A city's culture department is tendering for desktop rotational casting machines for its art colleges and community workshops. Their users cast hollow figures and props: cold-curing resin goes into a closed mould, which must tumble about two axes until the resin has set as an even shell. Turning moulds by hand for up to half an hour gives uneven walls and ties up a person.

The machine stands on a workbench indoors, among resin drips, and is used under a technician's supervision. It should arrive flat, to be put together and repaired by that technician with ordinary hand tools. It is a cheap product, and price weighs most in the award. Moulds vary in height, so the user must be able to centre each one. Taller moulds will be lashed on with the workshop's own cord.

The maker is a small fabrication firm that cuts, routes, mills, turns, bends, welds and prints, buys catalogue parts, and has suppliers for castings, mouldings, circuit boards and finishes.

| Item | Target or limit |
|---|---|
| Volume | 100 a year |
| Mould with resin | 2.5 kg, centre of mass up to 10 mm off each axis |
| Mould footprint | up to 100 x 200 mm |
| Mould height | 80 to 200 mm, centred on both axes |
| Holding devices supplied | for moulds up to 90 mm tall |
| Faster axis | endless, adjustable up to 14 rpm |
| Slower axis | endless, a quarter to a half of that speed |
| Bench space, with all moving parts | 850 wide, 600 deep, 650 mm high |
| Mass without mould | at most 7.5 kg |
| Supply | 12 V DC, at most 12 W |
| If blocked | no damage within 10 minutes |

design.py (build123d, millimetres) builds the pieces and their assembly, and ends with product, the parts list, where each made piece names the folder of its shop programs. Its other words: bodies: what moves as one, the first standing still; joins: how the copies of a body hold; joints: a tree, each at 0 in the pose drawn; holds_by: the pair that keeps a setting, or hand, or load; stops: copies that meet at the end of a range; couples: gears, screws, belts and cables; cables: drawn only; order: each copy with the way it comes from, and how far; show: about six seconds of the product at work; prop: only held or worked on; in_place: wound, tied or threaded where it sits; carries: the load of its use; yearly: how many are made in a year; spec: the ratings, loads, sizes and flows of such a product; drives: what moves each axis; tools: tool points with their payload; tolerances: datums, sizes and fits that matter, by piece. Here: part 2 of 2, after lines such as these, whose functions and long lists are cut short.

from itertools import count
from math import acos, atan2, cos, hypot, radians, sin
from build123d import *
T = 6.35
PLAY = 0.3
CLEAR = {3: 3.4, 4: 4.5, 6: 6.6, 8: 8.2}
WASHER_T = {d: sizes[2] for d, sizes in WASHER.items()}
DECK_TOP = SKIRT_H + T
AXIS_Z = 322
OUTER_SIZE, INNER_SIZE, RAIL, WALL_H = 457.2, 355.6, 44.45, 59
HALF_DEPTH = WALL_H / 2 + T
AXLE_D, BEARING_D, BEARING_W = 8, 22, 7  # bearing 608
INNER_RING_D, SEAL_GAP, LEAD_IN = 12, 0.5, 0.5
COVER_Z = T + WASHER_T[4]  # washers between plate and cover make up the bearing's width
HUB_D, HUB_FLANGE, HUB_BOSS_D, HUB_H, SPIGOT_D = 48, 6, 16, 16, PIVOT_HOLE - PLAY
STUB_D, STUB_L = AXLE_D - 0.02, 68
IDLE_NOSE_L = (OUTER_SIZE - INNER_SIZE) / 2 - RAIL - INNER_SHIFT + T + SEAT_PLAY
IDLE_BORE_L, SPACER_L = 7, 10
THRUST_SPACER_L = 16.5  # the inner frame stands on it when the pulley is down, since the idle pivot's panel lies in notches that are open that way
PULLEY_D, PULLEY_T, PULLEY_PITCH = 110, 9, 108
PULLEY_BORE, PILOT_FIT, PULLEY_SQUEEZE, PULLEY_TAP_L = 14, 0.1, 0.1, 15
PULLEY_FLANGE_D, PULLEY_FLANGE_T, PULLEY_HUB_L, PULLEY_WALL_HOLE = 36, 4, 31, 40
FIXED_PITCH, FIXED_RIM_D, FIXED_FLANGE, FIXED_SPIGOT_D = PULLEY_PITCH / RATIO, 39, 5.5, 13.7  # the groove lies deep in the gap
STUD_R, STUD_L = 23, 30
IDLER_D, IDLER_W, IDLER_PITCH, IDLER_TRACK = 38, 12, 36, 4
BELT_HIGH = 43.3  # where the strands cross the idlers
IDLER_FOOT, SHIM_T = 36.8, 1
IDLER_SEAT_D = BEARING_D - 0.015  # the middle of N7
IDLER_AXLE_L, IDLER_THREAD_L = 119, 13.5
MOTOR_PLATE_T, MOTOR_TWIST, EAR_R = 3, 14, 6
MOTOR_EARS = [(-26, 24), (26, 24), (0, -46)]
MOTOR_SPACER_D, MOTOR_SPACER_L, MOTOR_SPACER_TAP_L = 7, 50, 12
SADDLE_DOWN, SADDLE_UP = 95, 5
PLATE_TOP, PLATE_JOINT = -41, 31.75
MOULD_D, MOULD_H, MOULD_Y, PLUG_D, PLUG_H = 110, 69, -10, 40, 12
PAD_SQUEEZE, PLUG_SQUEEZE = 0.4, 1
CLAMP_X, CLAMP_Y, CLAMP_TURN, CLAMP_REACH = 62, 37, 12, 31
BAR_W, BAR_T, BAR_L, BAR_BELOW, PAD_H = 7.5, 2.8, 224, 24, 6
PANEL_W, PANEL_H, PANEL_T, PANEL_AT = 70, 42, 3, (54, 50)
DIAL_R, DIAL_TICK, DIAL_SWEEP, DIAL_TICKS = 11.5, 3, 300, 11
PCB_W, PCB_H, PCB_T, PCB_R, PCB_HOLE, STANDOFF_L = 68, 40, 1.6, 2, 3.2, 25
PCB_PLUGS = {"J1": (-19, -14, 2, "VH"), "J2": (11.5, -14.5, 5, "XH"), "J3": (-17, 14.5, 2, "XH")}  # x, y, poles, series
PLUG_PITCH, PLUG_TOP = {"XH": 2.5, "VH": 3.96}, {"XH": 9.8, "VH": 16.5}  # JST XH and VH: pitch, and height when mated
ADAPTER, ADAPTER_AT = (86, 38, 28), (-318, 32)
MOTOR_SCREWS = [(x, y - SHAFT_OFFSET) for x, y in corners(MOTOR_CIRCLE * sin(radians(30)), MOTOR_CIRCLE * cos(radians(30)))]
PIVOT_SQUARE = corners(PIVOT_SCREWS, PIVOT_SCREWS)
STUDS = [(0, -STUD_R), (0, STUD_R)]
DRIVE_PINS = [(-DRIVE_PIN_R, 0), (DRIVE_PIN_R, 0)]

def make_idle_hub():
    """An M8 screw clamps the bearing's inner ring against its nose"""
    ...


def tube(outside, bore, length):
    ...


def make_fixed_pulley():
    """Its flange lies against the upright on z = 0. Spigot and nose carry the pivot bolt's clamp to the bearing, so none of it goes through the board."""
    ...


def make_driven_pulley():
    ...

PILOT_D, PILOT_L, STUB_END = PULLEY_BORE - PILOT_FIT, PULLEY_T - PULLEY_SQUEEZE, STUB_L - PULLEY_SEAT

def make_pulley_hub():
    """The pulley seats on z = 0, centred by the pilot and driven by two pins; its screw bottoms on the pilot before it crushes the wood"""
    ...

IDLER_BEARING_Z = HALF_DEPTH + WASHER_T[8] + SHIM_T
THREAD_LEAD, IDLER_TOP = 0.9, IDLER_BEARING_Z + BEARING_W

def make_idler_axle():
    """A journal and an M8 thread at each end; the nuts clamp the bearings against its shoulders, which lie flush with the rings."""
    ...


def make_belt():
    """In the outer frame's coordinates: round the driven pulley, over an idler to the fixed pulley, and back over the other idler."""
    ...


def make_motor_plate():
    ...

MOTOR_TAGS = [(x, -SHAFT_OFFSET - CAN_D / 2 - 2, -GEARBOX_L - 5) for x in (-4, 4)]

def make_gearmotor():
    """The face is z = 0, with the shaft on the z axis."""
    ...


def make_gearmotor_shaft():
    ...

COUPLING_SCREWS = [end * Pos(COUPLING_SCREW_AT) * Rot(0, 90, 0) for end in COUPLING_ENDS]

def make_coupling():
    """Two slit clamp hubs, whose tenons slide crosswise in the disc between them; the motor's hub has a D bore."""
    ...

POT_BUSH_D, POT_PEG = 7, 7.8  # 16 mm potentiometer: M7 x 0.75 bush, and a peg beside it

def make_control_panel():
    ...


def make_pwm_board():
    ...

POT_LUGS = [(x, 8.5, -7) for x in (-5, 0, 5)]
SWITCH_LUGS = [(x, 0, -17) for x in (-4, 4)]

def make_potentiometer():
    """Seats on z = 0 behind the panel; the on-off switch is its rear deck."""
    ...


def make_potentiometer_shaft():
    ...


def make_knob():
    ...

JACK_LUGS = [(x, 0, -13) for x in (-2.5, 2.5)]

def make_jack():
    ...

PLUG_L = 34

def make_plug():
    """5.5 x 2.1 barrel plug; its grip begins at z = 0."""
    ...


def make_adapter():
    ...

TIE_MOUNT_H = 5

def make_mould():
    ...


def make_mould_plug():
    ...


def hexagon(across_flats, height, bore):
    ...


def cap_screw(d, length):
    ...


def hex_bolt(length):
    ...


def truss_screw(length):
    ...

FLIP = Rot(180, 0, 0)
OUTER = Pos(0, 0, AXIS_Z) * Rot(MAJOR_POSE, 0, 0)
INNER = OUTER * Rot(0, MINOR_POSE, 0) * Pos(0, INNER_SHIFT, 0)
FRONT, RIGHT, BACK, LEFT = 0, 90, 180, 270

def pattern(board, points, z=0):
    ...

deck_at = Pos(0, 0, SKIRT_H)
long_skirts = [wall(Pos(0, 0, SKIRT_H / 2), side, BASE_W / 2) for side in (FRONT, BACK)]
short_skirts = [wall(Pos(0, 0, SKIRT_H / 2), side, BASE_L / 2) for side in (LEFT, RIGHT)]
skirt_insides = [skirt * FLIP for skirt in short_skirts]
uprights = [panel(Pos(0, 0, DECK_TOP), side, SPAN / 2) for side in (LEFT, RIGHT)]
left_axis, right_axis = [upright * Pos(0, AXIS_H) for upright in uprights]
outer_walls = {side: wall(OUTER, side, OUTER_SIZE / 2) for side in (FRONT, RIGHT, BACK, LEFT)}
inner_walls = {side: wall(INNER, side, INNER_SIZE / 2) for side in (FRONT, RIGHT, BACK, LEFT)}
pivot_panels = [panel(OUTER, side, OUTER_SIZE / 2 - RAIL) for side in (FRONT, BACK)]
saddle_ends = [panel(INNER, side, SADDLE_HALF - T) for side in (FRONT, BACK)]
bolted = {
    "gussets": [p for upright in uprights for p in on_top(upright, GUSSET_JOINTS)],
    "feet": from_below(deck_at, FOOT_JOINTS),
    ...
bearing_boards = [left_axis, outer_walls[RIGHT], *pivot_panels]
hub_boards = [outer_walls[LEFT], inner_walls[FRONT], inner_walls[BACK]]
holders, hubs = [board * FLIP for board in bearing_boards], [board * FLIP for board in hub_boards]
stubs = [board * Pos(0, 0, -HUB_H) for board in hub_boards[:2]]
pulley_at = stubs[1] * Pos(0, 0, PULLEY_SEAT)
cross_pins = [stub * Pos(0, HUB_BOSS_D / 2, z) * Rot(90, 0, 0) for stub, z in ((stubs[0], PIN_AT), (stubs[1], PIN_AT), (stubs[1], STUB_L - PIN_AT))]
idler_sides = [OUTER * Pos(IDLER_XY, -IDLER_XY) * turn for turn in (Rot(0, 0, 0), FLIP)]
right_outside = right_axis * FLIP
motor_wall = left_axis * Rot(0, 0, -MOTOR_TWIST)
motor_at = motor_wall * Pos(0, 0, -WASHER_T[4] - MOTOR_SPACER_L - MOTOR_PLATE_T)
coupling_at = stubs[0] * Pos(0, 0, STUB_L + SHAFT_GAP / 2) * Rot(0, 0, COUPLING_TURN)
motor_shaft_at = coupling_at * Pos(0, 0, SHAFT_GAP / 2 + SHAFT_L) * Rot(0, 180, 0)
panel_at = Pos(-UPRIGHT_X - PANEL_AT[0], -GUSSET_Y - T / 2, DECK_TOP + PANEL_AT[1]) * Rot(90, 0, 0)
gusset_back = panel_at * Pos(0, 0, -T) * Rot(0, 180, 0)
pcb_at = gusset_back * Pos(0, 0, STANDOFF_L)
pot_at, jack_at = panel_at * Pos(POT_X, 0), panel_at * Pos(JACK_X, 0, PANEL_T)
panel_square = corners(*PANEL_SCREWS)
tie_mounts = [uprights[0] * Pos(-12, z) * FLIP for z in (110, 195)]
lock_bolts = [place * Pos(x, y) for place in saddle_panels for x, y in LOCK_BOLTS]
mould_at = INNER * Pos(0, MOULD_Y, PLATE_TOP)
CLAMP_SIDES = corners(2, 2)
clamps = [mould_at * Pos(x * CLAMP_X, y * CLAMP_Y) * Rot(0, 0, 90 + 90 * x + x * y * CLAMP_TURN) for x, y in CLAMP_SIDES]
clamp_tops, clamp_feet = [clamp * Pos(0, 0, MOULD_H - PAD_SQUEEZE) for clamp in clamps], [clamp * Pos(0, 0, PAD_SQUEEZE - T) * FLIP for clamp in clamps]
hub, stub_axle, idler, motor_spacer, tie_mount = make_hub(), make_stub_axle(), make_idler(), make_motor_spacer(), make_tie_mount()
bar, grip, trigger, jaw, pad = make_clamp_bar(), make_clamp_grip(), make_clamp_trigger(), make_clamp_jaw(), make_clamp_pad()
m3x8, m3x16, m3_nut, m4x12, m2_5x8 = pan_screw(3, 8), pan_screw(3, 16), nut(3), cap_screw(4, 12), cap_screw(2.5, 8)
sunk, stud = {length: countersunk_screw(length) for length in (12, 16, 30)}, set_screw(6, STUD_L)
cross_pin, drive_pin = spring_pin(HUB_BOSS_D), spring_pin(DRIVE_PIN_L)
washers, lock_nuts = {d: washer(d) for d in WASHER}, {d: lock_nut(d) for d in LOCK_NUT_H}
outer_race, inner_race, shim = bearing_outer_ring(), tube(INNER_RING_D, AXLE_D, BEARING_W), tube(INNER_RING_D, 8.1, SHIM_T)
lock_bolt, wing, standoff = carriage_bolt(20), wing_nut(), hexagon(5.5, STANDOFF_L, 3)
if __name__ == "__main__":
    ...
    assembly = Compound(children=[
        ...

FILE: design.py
        hubs[2] * make_idle_hub(),  # Idle hub-1
        *[place * sunk[12] for board in hub_boards for place in pattern(board, PIVOT_SQUARE, T)],  # Hub screw, thread lock
        *[place * stub_axle for place in stubs],  # Stub axle
        *[place * cross_pin for place in cross_pins],  # Cross pin
        hub_boards[1] * Pos(0, 0, T) * tube(INNER_RING_D, CLEAR[8], THRUST_SPACER_L),  # Thrust spacer-1
        holders[3] * Pos(0, 0, COVER_Z) * cap_screw(8, 40),  # Idle screw, thread lock-1
        right_outside * washers[8],  # Pivot washer-1
        right_outside * Pos(0, 0, WASHER_T[8]) * hex_bolt(60),  # Pivot bolt-1
        holders[1] * Pos(0, 0, COVER_Z) * tube(INNER_RING_D, CLEAR[8], SPACER_L),  # Pivot spacer-1
        holders[1] * Pos(0, 0, COVER_Z + SPACER_L) * lock_nuts[8],  # Pivot nut-1

        right_axis * Pos(0, 0, T) * make_fixed_pulley(),  # Fixed pulley-1
        *[place * stud for place in pattern(right_outside, STUDS, STUD_L - T - FIXED_FLANGE)],  # Pulley stud, thread lock
        *[place * washers[6] for place in pattern(right_outside, STUDS)],  # Stud washer
        *[place * lock_nuts[6] for place in pattern(right_outside, STUDS, WASHER_T[6])],  # Stud nut
        pulley_at * make_pulley_hub(),  # Pulley hub-1
        *[place * drive_pin for place in pattern(pulley_at, DRIVE_PINS, -PULLEY_FLANGE_T)],  # Drive pin
        pulley_at * make_driven_pulley(),  # Driven pulley-1
        pulley_at * Pos(0, 0, PULLEY_T) * truss_screw(12),  # Pulley screw, thread lock-1
        idler_sides[0] * make_idler_axle(),  # Idler axle-1
        *[side * Pos(0, 0, IDLER_FOOT) * idler for side in idler_sides],  # Idler
        *[side * Pos(0, 0, z) * washers[8] for z in (HALF_DEPTH, IDLER_TOP + SHIM_T) for side in idler_sides],  # Idler washer
        *[side * Pos(0, 0, z) * shim for z in (IDLER_BEARING_Z - SHIM_T, IDLER_TOP) for side in idler_sides],  # Idler shim
        *[side * Pos(0, 0, IDLER_TOP + SHIM_T + WASHER_T[8]) * lock_nuts[8] for side in idler_sides],  # Idler nut
        OUTER * make_belt(),  # Belt-1

        motor_at * make_motor_plate(),  # Motor plate-1
        motor_at * make_gearmotor(),  # Gearmotor-1
        motor_shaft_at * make_gearmotor_shaft(),  # Gearmotor shaft-1
        coupling_at * make_coupling(),  # Coupling-1
        *[coupling_at * place * m2_5x8 for place in COUPLING_SCREWS],  # Coupling screw
        *[place * m3x8 for place in pattern(motor_at, MOTOR_SCREWS, MOTOR_PLATE_T)],  # Motor screw, thread lock
        *[place * motor_spacer for place in pattern(motor_at, MOTOR_EARS, MOTOR_PLATE_T)],  # Motor spacer
        *[place * washers[4] for place in pattern(motor_wall, MOTOR_EARS, -WASHER_T[4])],  # Spacer washer
        *[place * sunk[16] for place in pattern(motor_wall, MOTOR_EARS, T)],  # Spacer screw, thread lock
        *[place * FLIP * m4x12 for place in pattern(motor_at, MOTOR_EARS)],  # Plate screw, thread lock

        panel_at * make_control_panel(),  # Control panel-1
        *[place * m3x16 for place in pattern(panel_at, panel_square, PANEL_T)],  # Panel screw
        *[place * standoff for place in pattern(gusset_back, panel_square)],  # Standoff
        pcb_at * make_pwm_board(),  # PWM board-1
        *[place * m3x8 for place in pattern(pcb_at, panel_square, PCB_T)],  # Board screw
        pot_at * make_potentiometer(),  # Potentiometer-1
        pot_at * make_potentiometer_shaft(),  # Potentiometer shaft-1
        pot_at * Pos(0, 0, PANEL_T) * hexagon(10, 2, POT_BUSH_D),  # Potentiometer nut-1
        pot_at * Pos(0, 0, 6) * make_knob(),  # Knob-1
        jack_at * make_jack(),  # Jack-1
        jack_at * Pos(0, 0, -PANEL_T) * FLIP * hexagon(13, 4, 8),  # Jack nut-1
        jack_at * Pos(0, 0, 2) * make_plug(),  # Plug-1
        Pos(*ADAPTER_AT, DECK_TOP) * make_adapter(),  # Adapter-1
        *[place * tie_mount for place in tie_mounts],  # Tie mount

        *[place * FLIP * lock_bolt for place in lock_bolts],  # Lock bolt
        *[place * Pos(0, 0, 2 * T + PLAY) * washers[4] for place in lock_bolts],  # Lock washer
        *[place * Pos(0, 0, 2 * T + PLAY + WASHER_T[4]) * wing for place in lock_bolts],  # Wing nut
        mould_at * make_mould(),  # Mould-1
        mould_at * Pos(0, 0, MOULD_H - PLUG_H) * make_mould_plug(),  # Mould plug-1
        *[place * Pos(0, 0, PAD_SQUEEZE - T - BAR_BELOW) * bar for place in clamps],  # Clamp bar
        *[place * grip for place in clamp_tops],  # Clamp grip
        *[place * trigger for place in clamp_tops],  # Clamp trigger
        *[place * jaw for place in clamp_feet],  # Clamp head
        *[place * pad for place in clamp_tops + clamp_feet],  # Clamp pad
    ])


# ---------------------------------------------------------------- the product

def copies(piece, *numbers):
    return [f"{piece}-{n}" for n in numbers]


def fours(piece, *sets):
    """The copies of those sets of four."""
    return copies(piece, *[4 * k - n for k in sets for n in (3, 2, 1, 0)])


def point(place, x=0, y=0, z=0):
    return [round(v, 4) for v in (place * Pos(x, y, z)).position]


def way(place, x=0, y=0, z=1):
    return [round(v, 6) + 0.0 for v in (place * Pos(x, y, z)).position - place.position]


def made(folder, material, finish, **more):
    return {"folder": folder, "material": material, "finish": finish, **more}


def thread(d, pitch, start, end, male=False, at=(0, 0)):
    return {"male": male, "d": d, "pitch": pitch, "from": [*at, start], "to": [*at, end]}


def band(datum, at, size, ra):
    return {"general": "ISO 2768-mK", "datums": [datum, at], "features": [{"at": at, "size": size, "ra": ra}]}


def put(names, place, travel, x=0, y=0, z=1):
    """A step of the assembly: from that direction of the place's own axes."""
    return {"put": [names] if isinstance(names, str) else names, "from": way(place, x, y, z), "travel": travel}


joint_numbers = count(1)
joints_of = {group: {next(joint_numbers): place for place in places} for group, places in bolted.items()}


def hardware(group):
    return copies("Joint screw", *joints_of[group]) + copies("Joint nut", *joints_of[group])


def bolt_up(group, numbers=None, seated=()):
    """Slides the nuts into their T-slots, unless they are seated there, and drives the screws, all that go the same way in one step."""
    steps = {}
    for piece, direction, travel in (("Joint nut", (0, 1, 0), 10), ("Joint screw", (0, 0, 1), 20)):
        for number, place in joints_of[group].items():
            if (numbers is None or number in numbers) and not (piece == "Joint nut" and number in seated):
                step = put([], place, travel, *direction)
                steps.setdefault((piece, *step["from"]), step)["put"].append(f"{piece}-{number}")
    return list(steps.values())


def bearing(n):
    return [f"Bearing outer race-{n}", f"Bearing inner race-{n}"]


def fit_bearing(n):
    holder, board = holders[n - 1], bearing_boards[n - 1]
    return [group(f"bearing {n}", f"Bearing plate-{n}", put(bearing(n), holder, 15)), put(f"@bearing {n}", holder, 20), put(fours("Bearing screw", n), board, 35),
            put(fours("Cover shim", n), holder, 25), put(f"Bearing cover-{n}", holder, 25), put(fours("Cover washer", n), holder, 15), put(fours("Cover nut", n), holder, 15)]


def fit_hub(n):
    """A stub axle is pinned to its hub on the bench."""
    pinned = [group(f"hub {n}", f"Hub-{n}", put(f"Stub axle-{n}", stubs[n - 1], 30), put(f"Cross pin-{n}", cross_pins[n - 1], 35, z=-1))] if n < 3 else []
    return [*pinned, put(f"@hub {n}" if pinned else "Idle hub-1", hubs[n - 1], STUB_L), put(fours("Hub screw, thread lock", n), hub_boards[n - 1], 15)]


def panel_nuts(n):
    """The two nuts of a pivot panel, which the inner frame will cover."""
    middle = (pivot_panels[n - 1] * Pos(0, 0, T / 2)).position
    return [number for number, place in joints_of["outer"].items() if (place.position - middle).length < WALL_H]


def group(name, first, *steps):
    return {"group": name, "steps": [{"put": [first]}, *steps]}


def fit_idler(n):
    side = idler_sides[n - 1]
    return [put(f"Idler washer-{n}", side, 30), put(f"Idler shim-{n}", side, 30),
            group(f"idler {n}", f"Idler-{n}", put(bearing(n + 4), side, 15, z=-1)), put(f"@idler {n}", side, 30),
            put(f"Idler shim-{n + 2}", side, 20), put(f"Idler washer-{n + 2}", side, 20), put(f"Idler nut-{n}", side, 20)]


def fit_cross_foot(n):
    """After the skirts' joints, whose nuts it covers."""
    skirt, inside, pair = short_skirts[n - 1], skirt_insides[n - 1], (2 * n - 1, 2 * n)
    return [put(f"Cross foot-{n}", skirt, 15), put(copies("Foot screw", *pair), skirt, 35),
            put(copies("Foot washer", *pair), inside, 15), put(copies("Foot nut", *pair), inside, 15)]


def through_the_rail(n):
    """A lock bolt goes in round the end of its panel, from the open side of the rail."""
    bolt, aside = lock_bolts[n - 1], 35 if n % 2 else -35
    return {"put": [f"Lock bolt-{n}"], "path": [way(bolt, z=-22), way(bolt, aside, 0, 0), way(bolt, z=50)]}


def holder_parts(*numbers):
    return [*copies("Bearing plate", *numbers), *copies("Bearing cover", *numbers), *copies("Bearing outer race", *numbers),
            *[name for piece in ("Bearing screw", "Cover shim", "Cover washer", "Cover nut") for name in fours(piece, *numbers)]]


def clamp_parts(n):
    return [f"Clamp {part}-{n}" for part in ("bar", "grip", "trigger", "head")] + copies("Clamp pad", n, n + 4)


def swing_on(n):
    """A clamp comes in along the plate's edge, and swings about its bar onto the mould."""
    x, y = CLAMP_SIDES[n - 1]
    return {"put": clamp_parts(n), "turn": {"at": point(clamps[n - 1]), "axis": way(INNER), "angle": x * y * (90 - CLAMP_TURN)},
            "path": [way(INNER, 10 * x, 0, 0), way(INNER, z=-210 * x)]}


def wire(finish, d, *through):
    return {"d": d, "finish": finish, "through": [["stand", at, direction] for at, direction in through]}


def pin(plug, n):
    """Where a wire enters its plug on the board."""
    x, y, poles, series = PCB_PLUGS[plug]
    return x + (n - (poles + 1) / 2) * PLUG_PITCH[series], y, PCB_T + PLUG_TOP[series]


def panel_wire(finish, d, source, lug, plug, n):
    """From a lug behind the panel, under the board's lower edge, into a plug on its back."""
    x, y, top = pin(plug, n)
    bend = 4 * d
    return wire(finish, d, (point(source, *lug), [0, 1, 0]), (point(pcb_at, x, -PCB_H / 2 - 1, -7), [0, 0.5, -1]),
                (point(pcb_at, x, y - 2 * bend, top - bend), [0, 1, 0]), (point(pcb_at, x, y - 2 * bend, top), [0, 1, 0]),
                (point(pcb_at, x, y - bend, top + bend), [0, 0, 1]), (point(pcb_at, x, y, top), [0, -1, 0]), (point(pcb_at, x, y, PCB_T + 6), [0, -1, 0]))


def motor_wire(finish, n):
    x, y, _ = pin("J3", n)
    across = 2 * (1.5 - n) * 1.2
    return wire(finish, 1.8, (point(pcb_at, x, y, PCB_T + 6), [0, 1, 0]), (point(pcb_at, x - 8, y + 12, 22), [0.5, 0, 1]),
                *[(point(mount, across, 0, TIE_MOUNT_H - 2), [0, 0, 1]) for mount in tie_mounts],
                (point(motor_at, 14 + across, -62, 12), way(motor_at, 0, 0.7, -0.7)), (point(motor_at, 10 + 2 * across, -37, -12), way(motor_at, -0.2, 0.4, -1)),
                (point(motor_at, *MOTOR_TAGS[2 - n]), way(motor_at, -0.2, 0.2, -1)))


BOARDS = ["Deck", "Long skirt", "Short skirt", "Motor upright", "Pulley upright", "Panel gusset", "Gusset",
          "Outer ring", "Outer side wall", "Outer pulley wall", "Outer idle wall", "Pivot panel", "Rail panel",
          "Inner ring", "Inner side wall", "Inner pivot wall", "Saddle panel", "Saddle end", "Mould plate", "Bearing plate", "Bearing cover"]
ALUMINIUM, STEEL = "aluminium 6061-T6", "steel C45"
HUB_THREADS = [thread(4, 0.7, 0, HUB_FLANGE, at=at) for at in PIVOT_SQUARE]
GEARMOTOR = "DC gear motor 12 V 1 A, 37 mm spur gearbox, 270:1, 14 rpm, 1 N m continuous, 2.5 N m momentary"
POTENTIOMETER = "potentiometer 16 mm 100k with on-off switch 3 A"
CLAMP = "one-hand bar clamp 110 mm"
STANDARD = {
    "ISO7045 M3x16": ["Joint screw", "Panel screw"], "ISO7045 M3x8": ["Motor screw, thread lock", "Board screw"], "ISO7045 M4x25": ["Foot screw"],
    "ISO10642 M4x12": ["Hub screw, thread lock"], "ISO10642 M4x16": ["Spacer screw, thread lock"], "ISO10642 M4x30": ["Bearing screw"],
    "ISO4762 M2.5x8": ["Coupling screw"], "ISO4762 M4x12": ["Plate screw, thread lock"], "ISO4762 M8x40": ["Idle screw, thread lock"],
    "ISO4026 M6x30": ["Pulley stud, thread lock"], "ISO4032 M3": ["Joint nut"], "ISO4035 M8x1": ["Jack nut"],
    "ISO10511 M4": ["Cover nut", "Foot nut"], "ISO7040 M6": ["Stud nut"], "ISO7040 M8": ["Pivot nut", "Idler nut"], "DIN315 M4": ["Wing nut"],
    "ISO7089 M4": ["Cover shim", "Cover washer", "Spacer washer", "Lock washer", "Foot washer"], "ISO7089 M6": ["Stud washer"],
    "ISO7089 M8": ["Pivot washer", "Idler washer"], "BEARING 608": ["Bearing outer race", "Bearing inner race"], "JACK 5.5x2.1": ["Jack"],
}
CENTRE = [0, 0, AXIS_Z]

product = {
    "name": "Two-axis rotational casting machine",
    "yearly": 100,
    "pieces": {
        **{name: made(name.lower().replace(" ", "_"), "MDF", "#f1ece4 plastic") for name in BOARDS},  # the board is MDF with white melamine faces
        "Driven pulley": made("driven_pulley", "plywood", "plywood"),
        "Cross foot": made("cross_foot", "plywood", "plywood"),
        "Hub": made("hub", ALUMINIUM, "aluminium", threads=HUB_THREADS),
        "Idle hub": made("idle_hub", ALUMINIUM, "aluminium", threads=[*HUB_THREADS, thread(8, 1.25, HUB_FLANGE, IDLE_BORE_L - T - IDLE_NOSE_L)]),
        "Pulley hub": made("pulley_hub", ALUMINIUM, "aluminium", threads=[thread(8, 1.25, PILOT_L, PILOT_L - PULLEY_TAP_L)]),
        "Stub axle": made("stub_axle", STEEL, "blackened steel"),
        "Idler axle": made("idler_axle", STEEL, "zinc steel", threads=[
            thread(8, 1.25, side * IDLER_AXLE_L / 2, side * (IDLER_AXLE_L / 2 - IDLER_THREAD_L), male=True) for side in (-1, 1)]),
        **{name: made(name.lower().replace(" ", "_"), ALUMINIUM, "aluminium") for name in ("Idler", "Motor plate")},
        "Fixed pulley": made("fixed_pulley", ALUMINIUM, "black anodised", threads=[thread(6, 1, 0, FIXED_FLANGE, at=at) for at in STUDS]),
        "Control panel": made("control_panel", "acrylic", "black plastic"),
        "PWM board": made("pwm_board", "FR4", "green"),
        **{name: {"bought": standard, "finish": "zinc steel"} for standard, names in STANDARD.items() for name in names},
        "Pivot bolt": {"bought": "hexagon bolt ISO 4014 M8x60", "finish": "zinc steel", "material": "steel", "threads": [thread(8, 1.25, -38, -60, male=True)]},
        "Pulley screw, thread lock": {"bought": "truss head socket screw M8x12", "finish": "zinc steel", "material": "steel", "threads": [thread(8, 1.25, 0, -12, male=True)]},
        "Lock bolt": {"bought": "carriage bolt M4x20", "finish": "zinc steel", "material": "steel", "threads": [thread(4, 0.7, -4, -20, male=True)]},
        "Cross pin": {"bought": "spring pin ISO 8752 3x16", "finish": "blackened steel", "material": "spring steel"},
        "Drive pin": {"bought": "spring pin ISO 8752 3x8", "finish": "blackened steel", "material": "spring steel"},
        "Pivot spacer": {"bought": "bearing spacer 8 x 12 x 10", "finish": "steel", "material": "steel"},
        "Thrust spacer": {"bought": "bearing spacer 8 x 12 x 16.5", "finish": "steel", "material": "steel"},
        "Motor spacer": {"bought": "round standoff 7 x 50, M4 at both ends", "finish": "aluminium", "material": "aluminium", "threads": [
            thread(4, 0.7, 0, MOTOR_SPACER_TAP_L), thread(4, 0.7, MOTOR_SPACER_L, MOTOR_SPACER_L - MOTOR_SPACER_TAP_L)]},
        "Coupling": {"bought": "Oldham coupling 19 x 25.4 with clamp hubs, bores 6 D and 8, 2.25 N m continuous", "finish": "black anodised", "material": "aluminium", "grams": 15, "threads": [
            {"male": False, "d": 2.5, "pitch": 0.45, "from": point(place, z=-3), "to": point(place, z=-9)} for place in COUPLING_SCREWS]},
        "Idler shim": {"bought": "bearing shim washer 8 x 12 x 1", "finish": "steel", "material": "steel"},
        "Standoff": {"bought": "hexagon standoff M3 x 25, tapped through", "finish": "brass", "material": "brass", "threads": [thread(3, 0.5, 0, STANDOFF_L)]},
        "Belt": {"bought": "round belt 4 mm, polyurethane, endless, 1070 mm, stretched 8%", "finish": "black rubber", "material": "TPU", "grams": 17},
        "Gearmotor": {"bought": GEARMOTOR, "finish": "steel", "material": "steel", "grams": 320, "threads": [thread(3, 0.5, 0, -6, at=at) for at in MOTOR_SCREWS]},
        "Gearmotor shaft": {"bought": GEARMOTOR, "finish": "blackened steel", "material": "steel", "grams": 10},
        "Potentiometer": {"bought": POTENTIOMETER, "finish": "zinc steel", "grams": 10, "threads": [thread(POT_BUSH_D, 0.75, 0, 7, male=True)]},
        "Potentiometer shaft": {"bought": POTENTIOMETER, "finish": "aluminium", "grams": 2},
        "Potentiometer nut": {"bought": "panel nut M7x0.75", "finish": "zinc steel", "material": "steel", "threads": [thread(POT_BUSH_D, 0.75, 0, 2)]},
        "Knob": {"bought": "push-on knob 16 mm for a knurled 6 mm shaft", "finish": "black plastic", "material": "ABS", "grams": 3},
        "Plug": {"bought": "DC barrel plug 5.5x2.1", "finish": "black plastic", "material": "PVC", "grams": 6},
        "Adapter": {"bought": "power adapter 12 V 3 A, double insulated", "finish": "black plastic", "material": "PC", "grams": 130},
        "Tie mount": {"bought": "self-adhesive cable clip 19 x 19", "finish": "white plastic", "material": "PA6", "grams": 1},
        "Clamp bar": {"bought": CLAMP, "finish": "blackened steel", "material": "steel", "grams": 36},
        "Clamp grip": {"bought": CLAMP, "finish": "#27307a plastic", "material": "PA6-GF30", "grams": 24},
        "Clamp trigger": {"bought": CLAMP, "finish": "black plastic", "material": "PA6-GF30", "grams": 6},
        "Clamp head": {"bought": CLAMP, "finish": "#27307a plastic", "material": "PA6-GF30", "grams": 8},
        "Clamp pad": {"bought": CLAMP, "finish": "#e6b840 plastic", "material": "TPE", "grams": 2},
        "Mould": {"bought": "silicone mould 110 x 69", "finish": "#cfc8c0 plastic", "material": "silicone", "grams": 620, "prop": True},
        "Mould plug": {"bought": "silicone pour plug 42", "finish": "#a8707c plastic", "material": "silicone", "grams": 17, "prop": True},
    },
    "bodies": {
        "stand": ["Deck-1"],
        "outer frame": [*copies("Outer ring", 1, 2), *copies("Outer side wall", 1, 2), "Outer pulley wall-1", "Outer idle wall-1", *copies("Pivot panel", 1, 2),
                        *copies("Rail panel", 1, 2, 3, 4), *hardware("outer"), *holder_parts(2, 3, 4), *copies("Bearing inner race", 1, 5, 6),
                        "Hub-1", *fours("Hub screw, thread lock", 1), "Stub axle-1", "Cross pin-1", "Coupling-1", *copies("Coupling screw", 1, 2), "Gearmotor shaft-1",
                        "Idler axle-1", *fours("Idler washer", 1), *fours("Idler shim", 1),
                        *copies("Idler nut", 1, 2), "Belt-1"],  # the belt also runs along its loop as the frame carries it round
        "inner frame": [*[name for piece in ("Inner ring", "Inner side wall", "Inner pivot wall", "Saddle panel", "Drive pin") for name in copies(piece, 1, 2)],
                        *copies("Rail panel", 5, 6), *hardware("inner"), "Hub-2", "Idle hub-1", *fours("Hub screw, thread lock", 2, 3), "Idle screw, thread lock-1",
                        *copies("Bearing inner race", 3, 4), "Stub axle-2", "Thrust spacer-1", *copies("Cross pin", 2, 3), "Pulley hub-1", "Driven pulley-1", "Pulley screw, thread lock-1",
                        *fours("Lock bolt", 1), *fours("Lock washer", 1), *fours("Wing nut", 1)],
        "saddle": [*copies("Saddle end", 1, 2), "Mould plate-1", *hardware("saddle"), "Mould-1", "Mould plug-1", *[name for n in (1, 2, 3, 4) for name in clamp_parts(n)]],
        "upper idler": ["Idler-1", "Bearing outer race-5"],
        "lower idler": ["Idler-2", "Bearing outer race-6"],
        "knob": ["Knob-1", "Potentiometer shaft-1"],
    },
    "joins": [
        *[[f"Bearing outer race-{n}", f"Bearing plate-{n}", "press"] for n in (1, 2, 3, 4)],
        *[[f"Bearing outer race-{n + 4}", f"Idler-{n}", "press"] for n in (1, 2)],
        *[[f"Cross pin-{n}", name, "press"] for n, hub, stub in ((1, "Hub-1", 1), (2, "Hub-2", 2), (3, "Pulley hub-1", 2)) for name in (hub, f"Stub axle-{stub}")],
        *[[f"Drive pin-{n}", "Pulley hub-1", "press"] for n in (1, 2)],
        ["Coupling-1", "Gearmotor shaft-1", "clamp"], ["Coupling-1", "Stub axle-1", "clamp"],
        ["Knob-1", "Potentiometer shaft-1", "press"],
        ["Plug-1", "Jack-1", "press"],  # held by the jack's spring contact, and pulled out by hand
        ["Mould plug-1", "Mould-1", "press"], ["Adapter-1", "Deck-1", "rests"],
        *[[f"Tie mount-{n}", "Motor upright-1", "glue"] for n in (1, 2)],
        *[[f"Clamp {a}-{n}", f"Clamp {b}-{n}", how] for n in (1, 2, 3, 4) for a, b, how in (
            ("head", "bar", "press"), ("grip", "bar", "clamp"), ("trigger", "grip", "snap"), ("pad", "grip", "snap"))],
        *[[f"Clamp pad-{n + 4}", f"Clamp head-{n}", "snap"] for n in (1, 2, 3, 4)],
        *[[f"Clamp pad-{n}", "Mould plate-1", "clamp"] for n in (5, 6, 7, 8)],
    ],
    "joints": [
        {"name": "major", "type": "hinge", "on": "stand", "moves": "outer frame", "at": CENTRE, "axis": [1, 0, 0]},
        {"name": "minor", "type": "hinge", "on": "outer frame", "moves": "inner frame", "at": CENTRE, "axis": way(OUTER, 0, 1, 0)},
        {"name": "saddle", "type": "slide", "on": "inner frame", "moves": "saddle", "at": point(INNER), "axis": way(INNER), "range": [-SADDLE_DOWN, SADDLE_UP],
         "holds_by": ["Lock washer-1", "Saddle end-1"]},  # all four wing nuts hold it, and are slackened before it slides
        *[{"name": name, "type": "hinge", "on": "outer frame", "moves": name, "at": point(side, z=BELT_HIGH), "axis": way(OUTER)}
          for name, side in zip(("upper idler", "lower idler"), idler_sides)],
        {"name": "speed", "type": "hinge", "on": "stand", "moves": "knob", "at": point(pot_at), "axis": [0, 1, 0], "range": [0, DIAL_SWEEP],
         "holds_by": ["Potentiometer shaft-1", "Potentiometer-1"]},
    ],
    "stops": [{"joint": "saddle", "at": -SADDLE_DOWN, "between": ["Saddle end-1", "Lock bolt-2"]},
              {"joint": "saddle", "at": SADDLE_UP, "between": ["Saddle end-1", "Lock bolt-1"]}],
    "couples": [
        {"follows": "minor", "drive": "major", "ratio": FIXED_PITCH / PULLEY_PITCH, "between": ["Driven pulley-1", "Fixed pulley-1"], "belt": "Belt-1"},
    ],
    # The motor gives 3.5 N m an ampere above its idle 0.1 A, and the board's 0.7 A limit sets the peak
    "drives": [{"joint": "major", "by": ["Gearmotor-1", "Gearmotor shaft-1"], "rated": 1, "peak": 2.1, "speed": 84}],
    "tools": [{"on": "Mould plate-1", "at": point(INNER, z=PLATE_TOP), "payload_kg": 2.5}],  # mould and resin, centred on both axes by the saddle
    # One rail: 12 V, 3 A from the adapter, through the plug and jack to J1 of the PWM board (JST VH, 2 poles, 10 A).
    # The potentiometer hangs on J2 (JST XH, 5 poles, 3 A): its switch on pins 1 and 2 cuts the whole supply, and its track on pins 3 to 5 sets the duty.
    # The gearmotor hangs on J3 (JST XH, 2 poles, 3 A), switched by the MOSFET Q1, and draws 0.4 A at its rated torque.
    # The shunt R4 and Q2 limit it to 0.7 A: 2.1 N m, and half of the winding's lasting heat.
    # A timer latches Q1 off after 5 s above 0.38 A, the gearbox's continuous torque, until the supply is switched off and on.
    # The resettable fuse F1 (holds 1.1 A, trips at 2.2 A) guards the supply against a short. There is no brake, encoder or stop button.
    "cables": [
        wire("black rubber", 3.5, (point(jack_at, z=2 + PLUG_L), [0, -1, 0]), ([-332, -129, 86], [-1, 0, 0]), ([-346, -108, 86], [-0.3, 1, 0]),
             ([-358, -66, 84], [-0.3, 1, -0.1]), ([-361, -30, 62], [0.2, 1, -0.8]), ([-330, 3, 44], [1, 0, 0]), ([-276, 3, 44], [1, 0, 0]), ([-260, 17.5, 47], [0, 1, 0.2]),
             ([ADAPTER_AT[0] + ADAPTER[0] / 2, ADAPTER_AT[1], DECK_TOP + ADAPTER[2] / 2], [-1, 0, 0])),
        *[panel_wire(finish, 1.8, jack_at, lug, "J1", n) for n, finish, lug in zip((1, 2), ("red plastic", "black plastic"), JACK_LUGS[::-1])],
        *[panel_wire("red plastic", 1.3, pot_at, lug, "J2", n) for n, lug in zip((1, 2), SWITCH_LUGS[::-1])],
        *[panel_wire("yellow plastic", 1.3, pot_at, lug, "J2", n) for n, lug in zip((3, 4, 5), POT_LUGS[::-1])],
        motor_wire("red plastic", 1), motor_wire("black plastic", 2),
    ],
    "order": [
        # The machine is built from the inside out, so that every pivot is finished in the open.
        *[group(f"inner wall {n}", f"Inner pivot wall-{n}", *fit_hub(n + 1)) for n in (1, 2)],
        *[group(f"pivot panel {n}", f"Pivot panel-{n}", *fit_bearing(n + 2), put(copies("Joint nut", *panel_nuts(n)), pivot_panels[n - 1], 10)) for n in (1, 2)],
        group("pulley hub", "Pulley hub-1", put(copies("Drive pin", 1, 2), pulley_at, 20)),
        group("inner frame", "Inner ring-1", put("@inner wall 1", INNER, 80), put("@inner wall 2", INNER, 80),
              put(copies("Saddle panel", 1, 2) + copies("Rail panel", 5, 6), INNER, 80),
              put("Inner side wall-1", inner_walls[LEFT], 15), put("Inner side wall-2", inner_walls[RIGHT], 15),
              put("Inner ring-2", INNER, 15), *bolt_up("inner"),
              put("Thrust spacer-1", stubs[1], 50), put("@pivot panel 1", holders[2], 50), put("@pulley hub", pulley_at, 20), put("Cross pin-3", cross_pins[2], 45, z=-1),
              put("@pivot panel 2", holders[3], 15), put("Idle screw, thread lock-1", holders[3], 55)),
        group("drive wall", "Outer side wall-1", *fit_hub(1)),
        group("bearing wall", "Outer side wall-2", *fit_bearing(2)),
        group("frames", "Outer ring-1", put("@inner frame", OUTER, 250), put(["Outer idle wall-1", *copies("Rail panel", 1, 2, 3, 4)], OUTER, 80),
              put("Outer pulley wall-1", outer_walls[FRONT], 25), put("@drive wall", outer_walls[LEFT], 30), put("@bearing wall", outer_walls[RIGHT], 30),
              put("Outer ring-2", OUTER, 150), *bolt_up("outer", seated=panel_nuts(1) + panel_nuts(2)),
              put("Driven pulley-1", pulley_at, 15), put("Pulley screw, thread lock-1", pulley_at, 15), put("Idler axle-1", OUTER, 110), *fit_idler(1), *fit_idler(2)),

        group("left upright", "Motor upright-1", put(["Panel gusset-1", "Gusset-1"], uprights[0], 15, z=-1), *bolt_up("gussets", range(1, 5)), *fit_bearing(1),
              put(copies("Spacer screw, thread lock", 1, 2, 3), motor_wall, 20),
              *[put(copies(piece, 1, 2, 3), motor_wall, 20, z=-1) for piece in ("Spacer washer", "Motor spacer")]),
        group("right upright", "Pulley upright-1", put(copies("Gusset", 2, 3), uprights[1], 15, z=-1), *bolt_up("gussets", range(5, 9)),
              put("Fixed pulley-1", right_axis, 20), put(copies("Pulley stud, thread lock", 1, 2), right_outside, 20),
              put(copies("Stud washer", 1, 2), right_outside, 25), put(copies("Stud nut", 1, 2), right_outside, 25)),
        group("base", "Deck-1", put(copies("Short skirt", 1, 2), deck_at, 15, z=-1), *[put(f"Long skirt-{n}", long_skirts[n - 1], 15) for n in (1, 2)], *bolt_up("skirts"),
              *fit_cross_foot(1), *fit_cross_foot(2)),
        group("machine", "@frames", put("@right upright", right_outside, 20),
              {"put": ["Belt-1"], "in_place": "wound"},  # hung over the fixed pulley before the bolt closes the way
              put("Pivot washer-1", right_outside, 15), put("Pivot bolt-1", right_outside, 65), put("Pivot spacer-1", holders[1], 40), put("Pivot nut-1", holders[1], 40),
              put("@left upright", stubs[0], 45), put("@base", deck_at, 15, z=-1), *bolt_up("feet")),
        {"put": ["@machine"]},

        group("motor", "Motor plate-1", put(["Gearmotor-1", "Gearmotor shaft-1"], motor_at, 30, z=-1), put(fours("Motor screw, thread lock", 1), motor_at, 12)),
        put("Coupling-1", coupling_at, 40), put("@motor", motor_at, 30, z=-1), put(copies("Plate screw, thread lock", 1, 2, 3), motor_at, 15, z=-1),
        *[put(f"Coupling screw-{n}", coupling_at * COUPLING_SCREWS[n - 1], 20) for n in (1, 2)],

        group("panel", "Control panel-1", put("Jack-1", panel_at, 20), put("Jack nut-1", panel_at, 15, z=-1),
              put(["Potentiometer-1", "Potentiometer shaft-1"], panel_at, 25, z=-1), put("Potentiometer nut-1", panel_at, 20), put("Knob-1", panel_at, 20)),
        group("board", "PWM board-1", put(fours("Standoff", 1), pcb_at, 12, z=-1), put(fours("Board screw", 1), pcb_at, 25)),
        put("@panel", panel_at, 30), {"put": ["@board"], "path": [way(pcb_at, z=16), [-130, 0, 0]]}, put(fours("Panel screw", 1), panel_at, 20),
        put(copies("Tie mount", 1, 2), tie_mounts[0], 15),
        put("Adapter-1", deck_at, 130, -1, 0, 0), put("Plug-1", panel_at, 15),

        group("saddle", "Mould plate-1", *[put(f"Saddle end-{n}", saddle_ends[n - 1], 15, z=-1) for n in (1, 2)], *bolt_up("saddle")),
        {"put": ["@saddle"], "path": [way(INNER, z=-100), way(INNER, 60, 0, 0), way(INNER, z=-105)]}, *[through_the_rail(n) for n in (1, 2, 3, 4)],
        *[{"put": copies(piece, 2 * n - 1, 2 * n), "path": [way(saddle_ends[n - 1], z=10), way(INNER, z=180)]} for n in (1, 2) for piece in ("Lock washer", "Wing nut")],
        put("Mould-1", INNER, 170), put("Mould plug-1", INNER, 140), *[swing_on(n) for n in (1, 2, 3, 4)],
    ],
    "show": [{"move": {"saddle": -50}, "seconds": 0.5}, {"move": {"saddle": 0}, "seconds": 0.5},
             {"move": {"speed": DIAL_SWEEP}, "seconds": 0.5}, {"move": {"major": 540}, "seconds": 6.5, "steady": True}],
    "carries": [{"on": ["Mould plate-1"], "newtons": 25}],
    "tolerances": {
        "Idler": band([IDLER_D / 2 - 2, 0, 0], [IDLER_SEAT_D / 2, 0, BEARING_W / 2], "JS7", 1.6),
        "Stub axle": band([0, AXLE_D / 4 + 1, 0], [STUB_D / 2, 0, STUB_L / 2], "js7", 1.6),
    },
    "spec": {"volts": 12, "watts": 12, "grams": 6900},
}
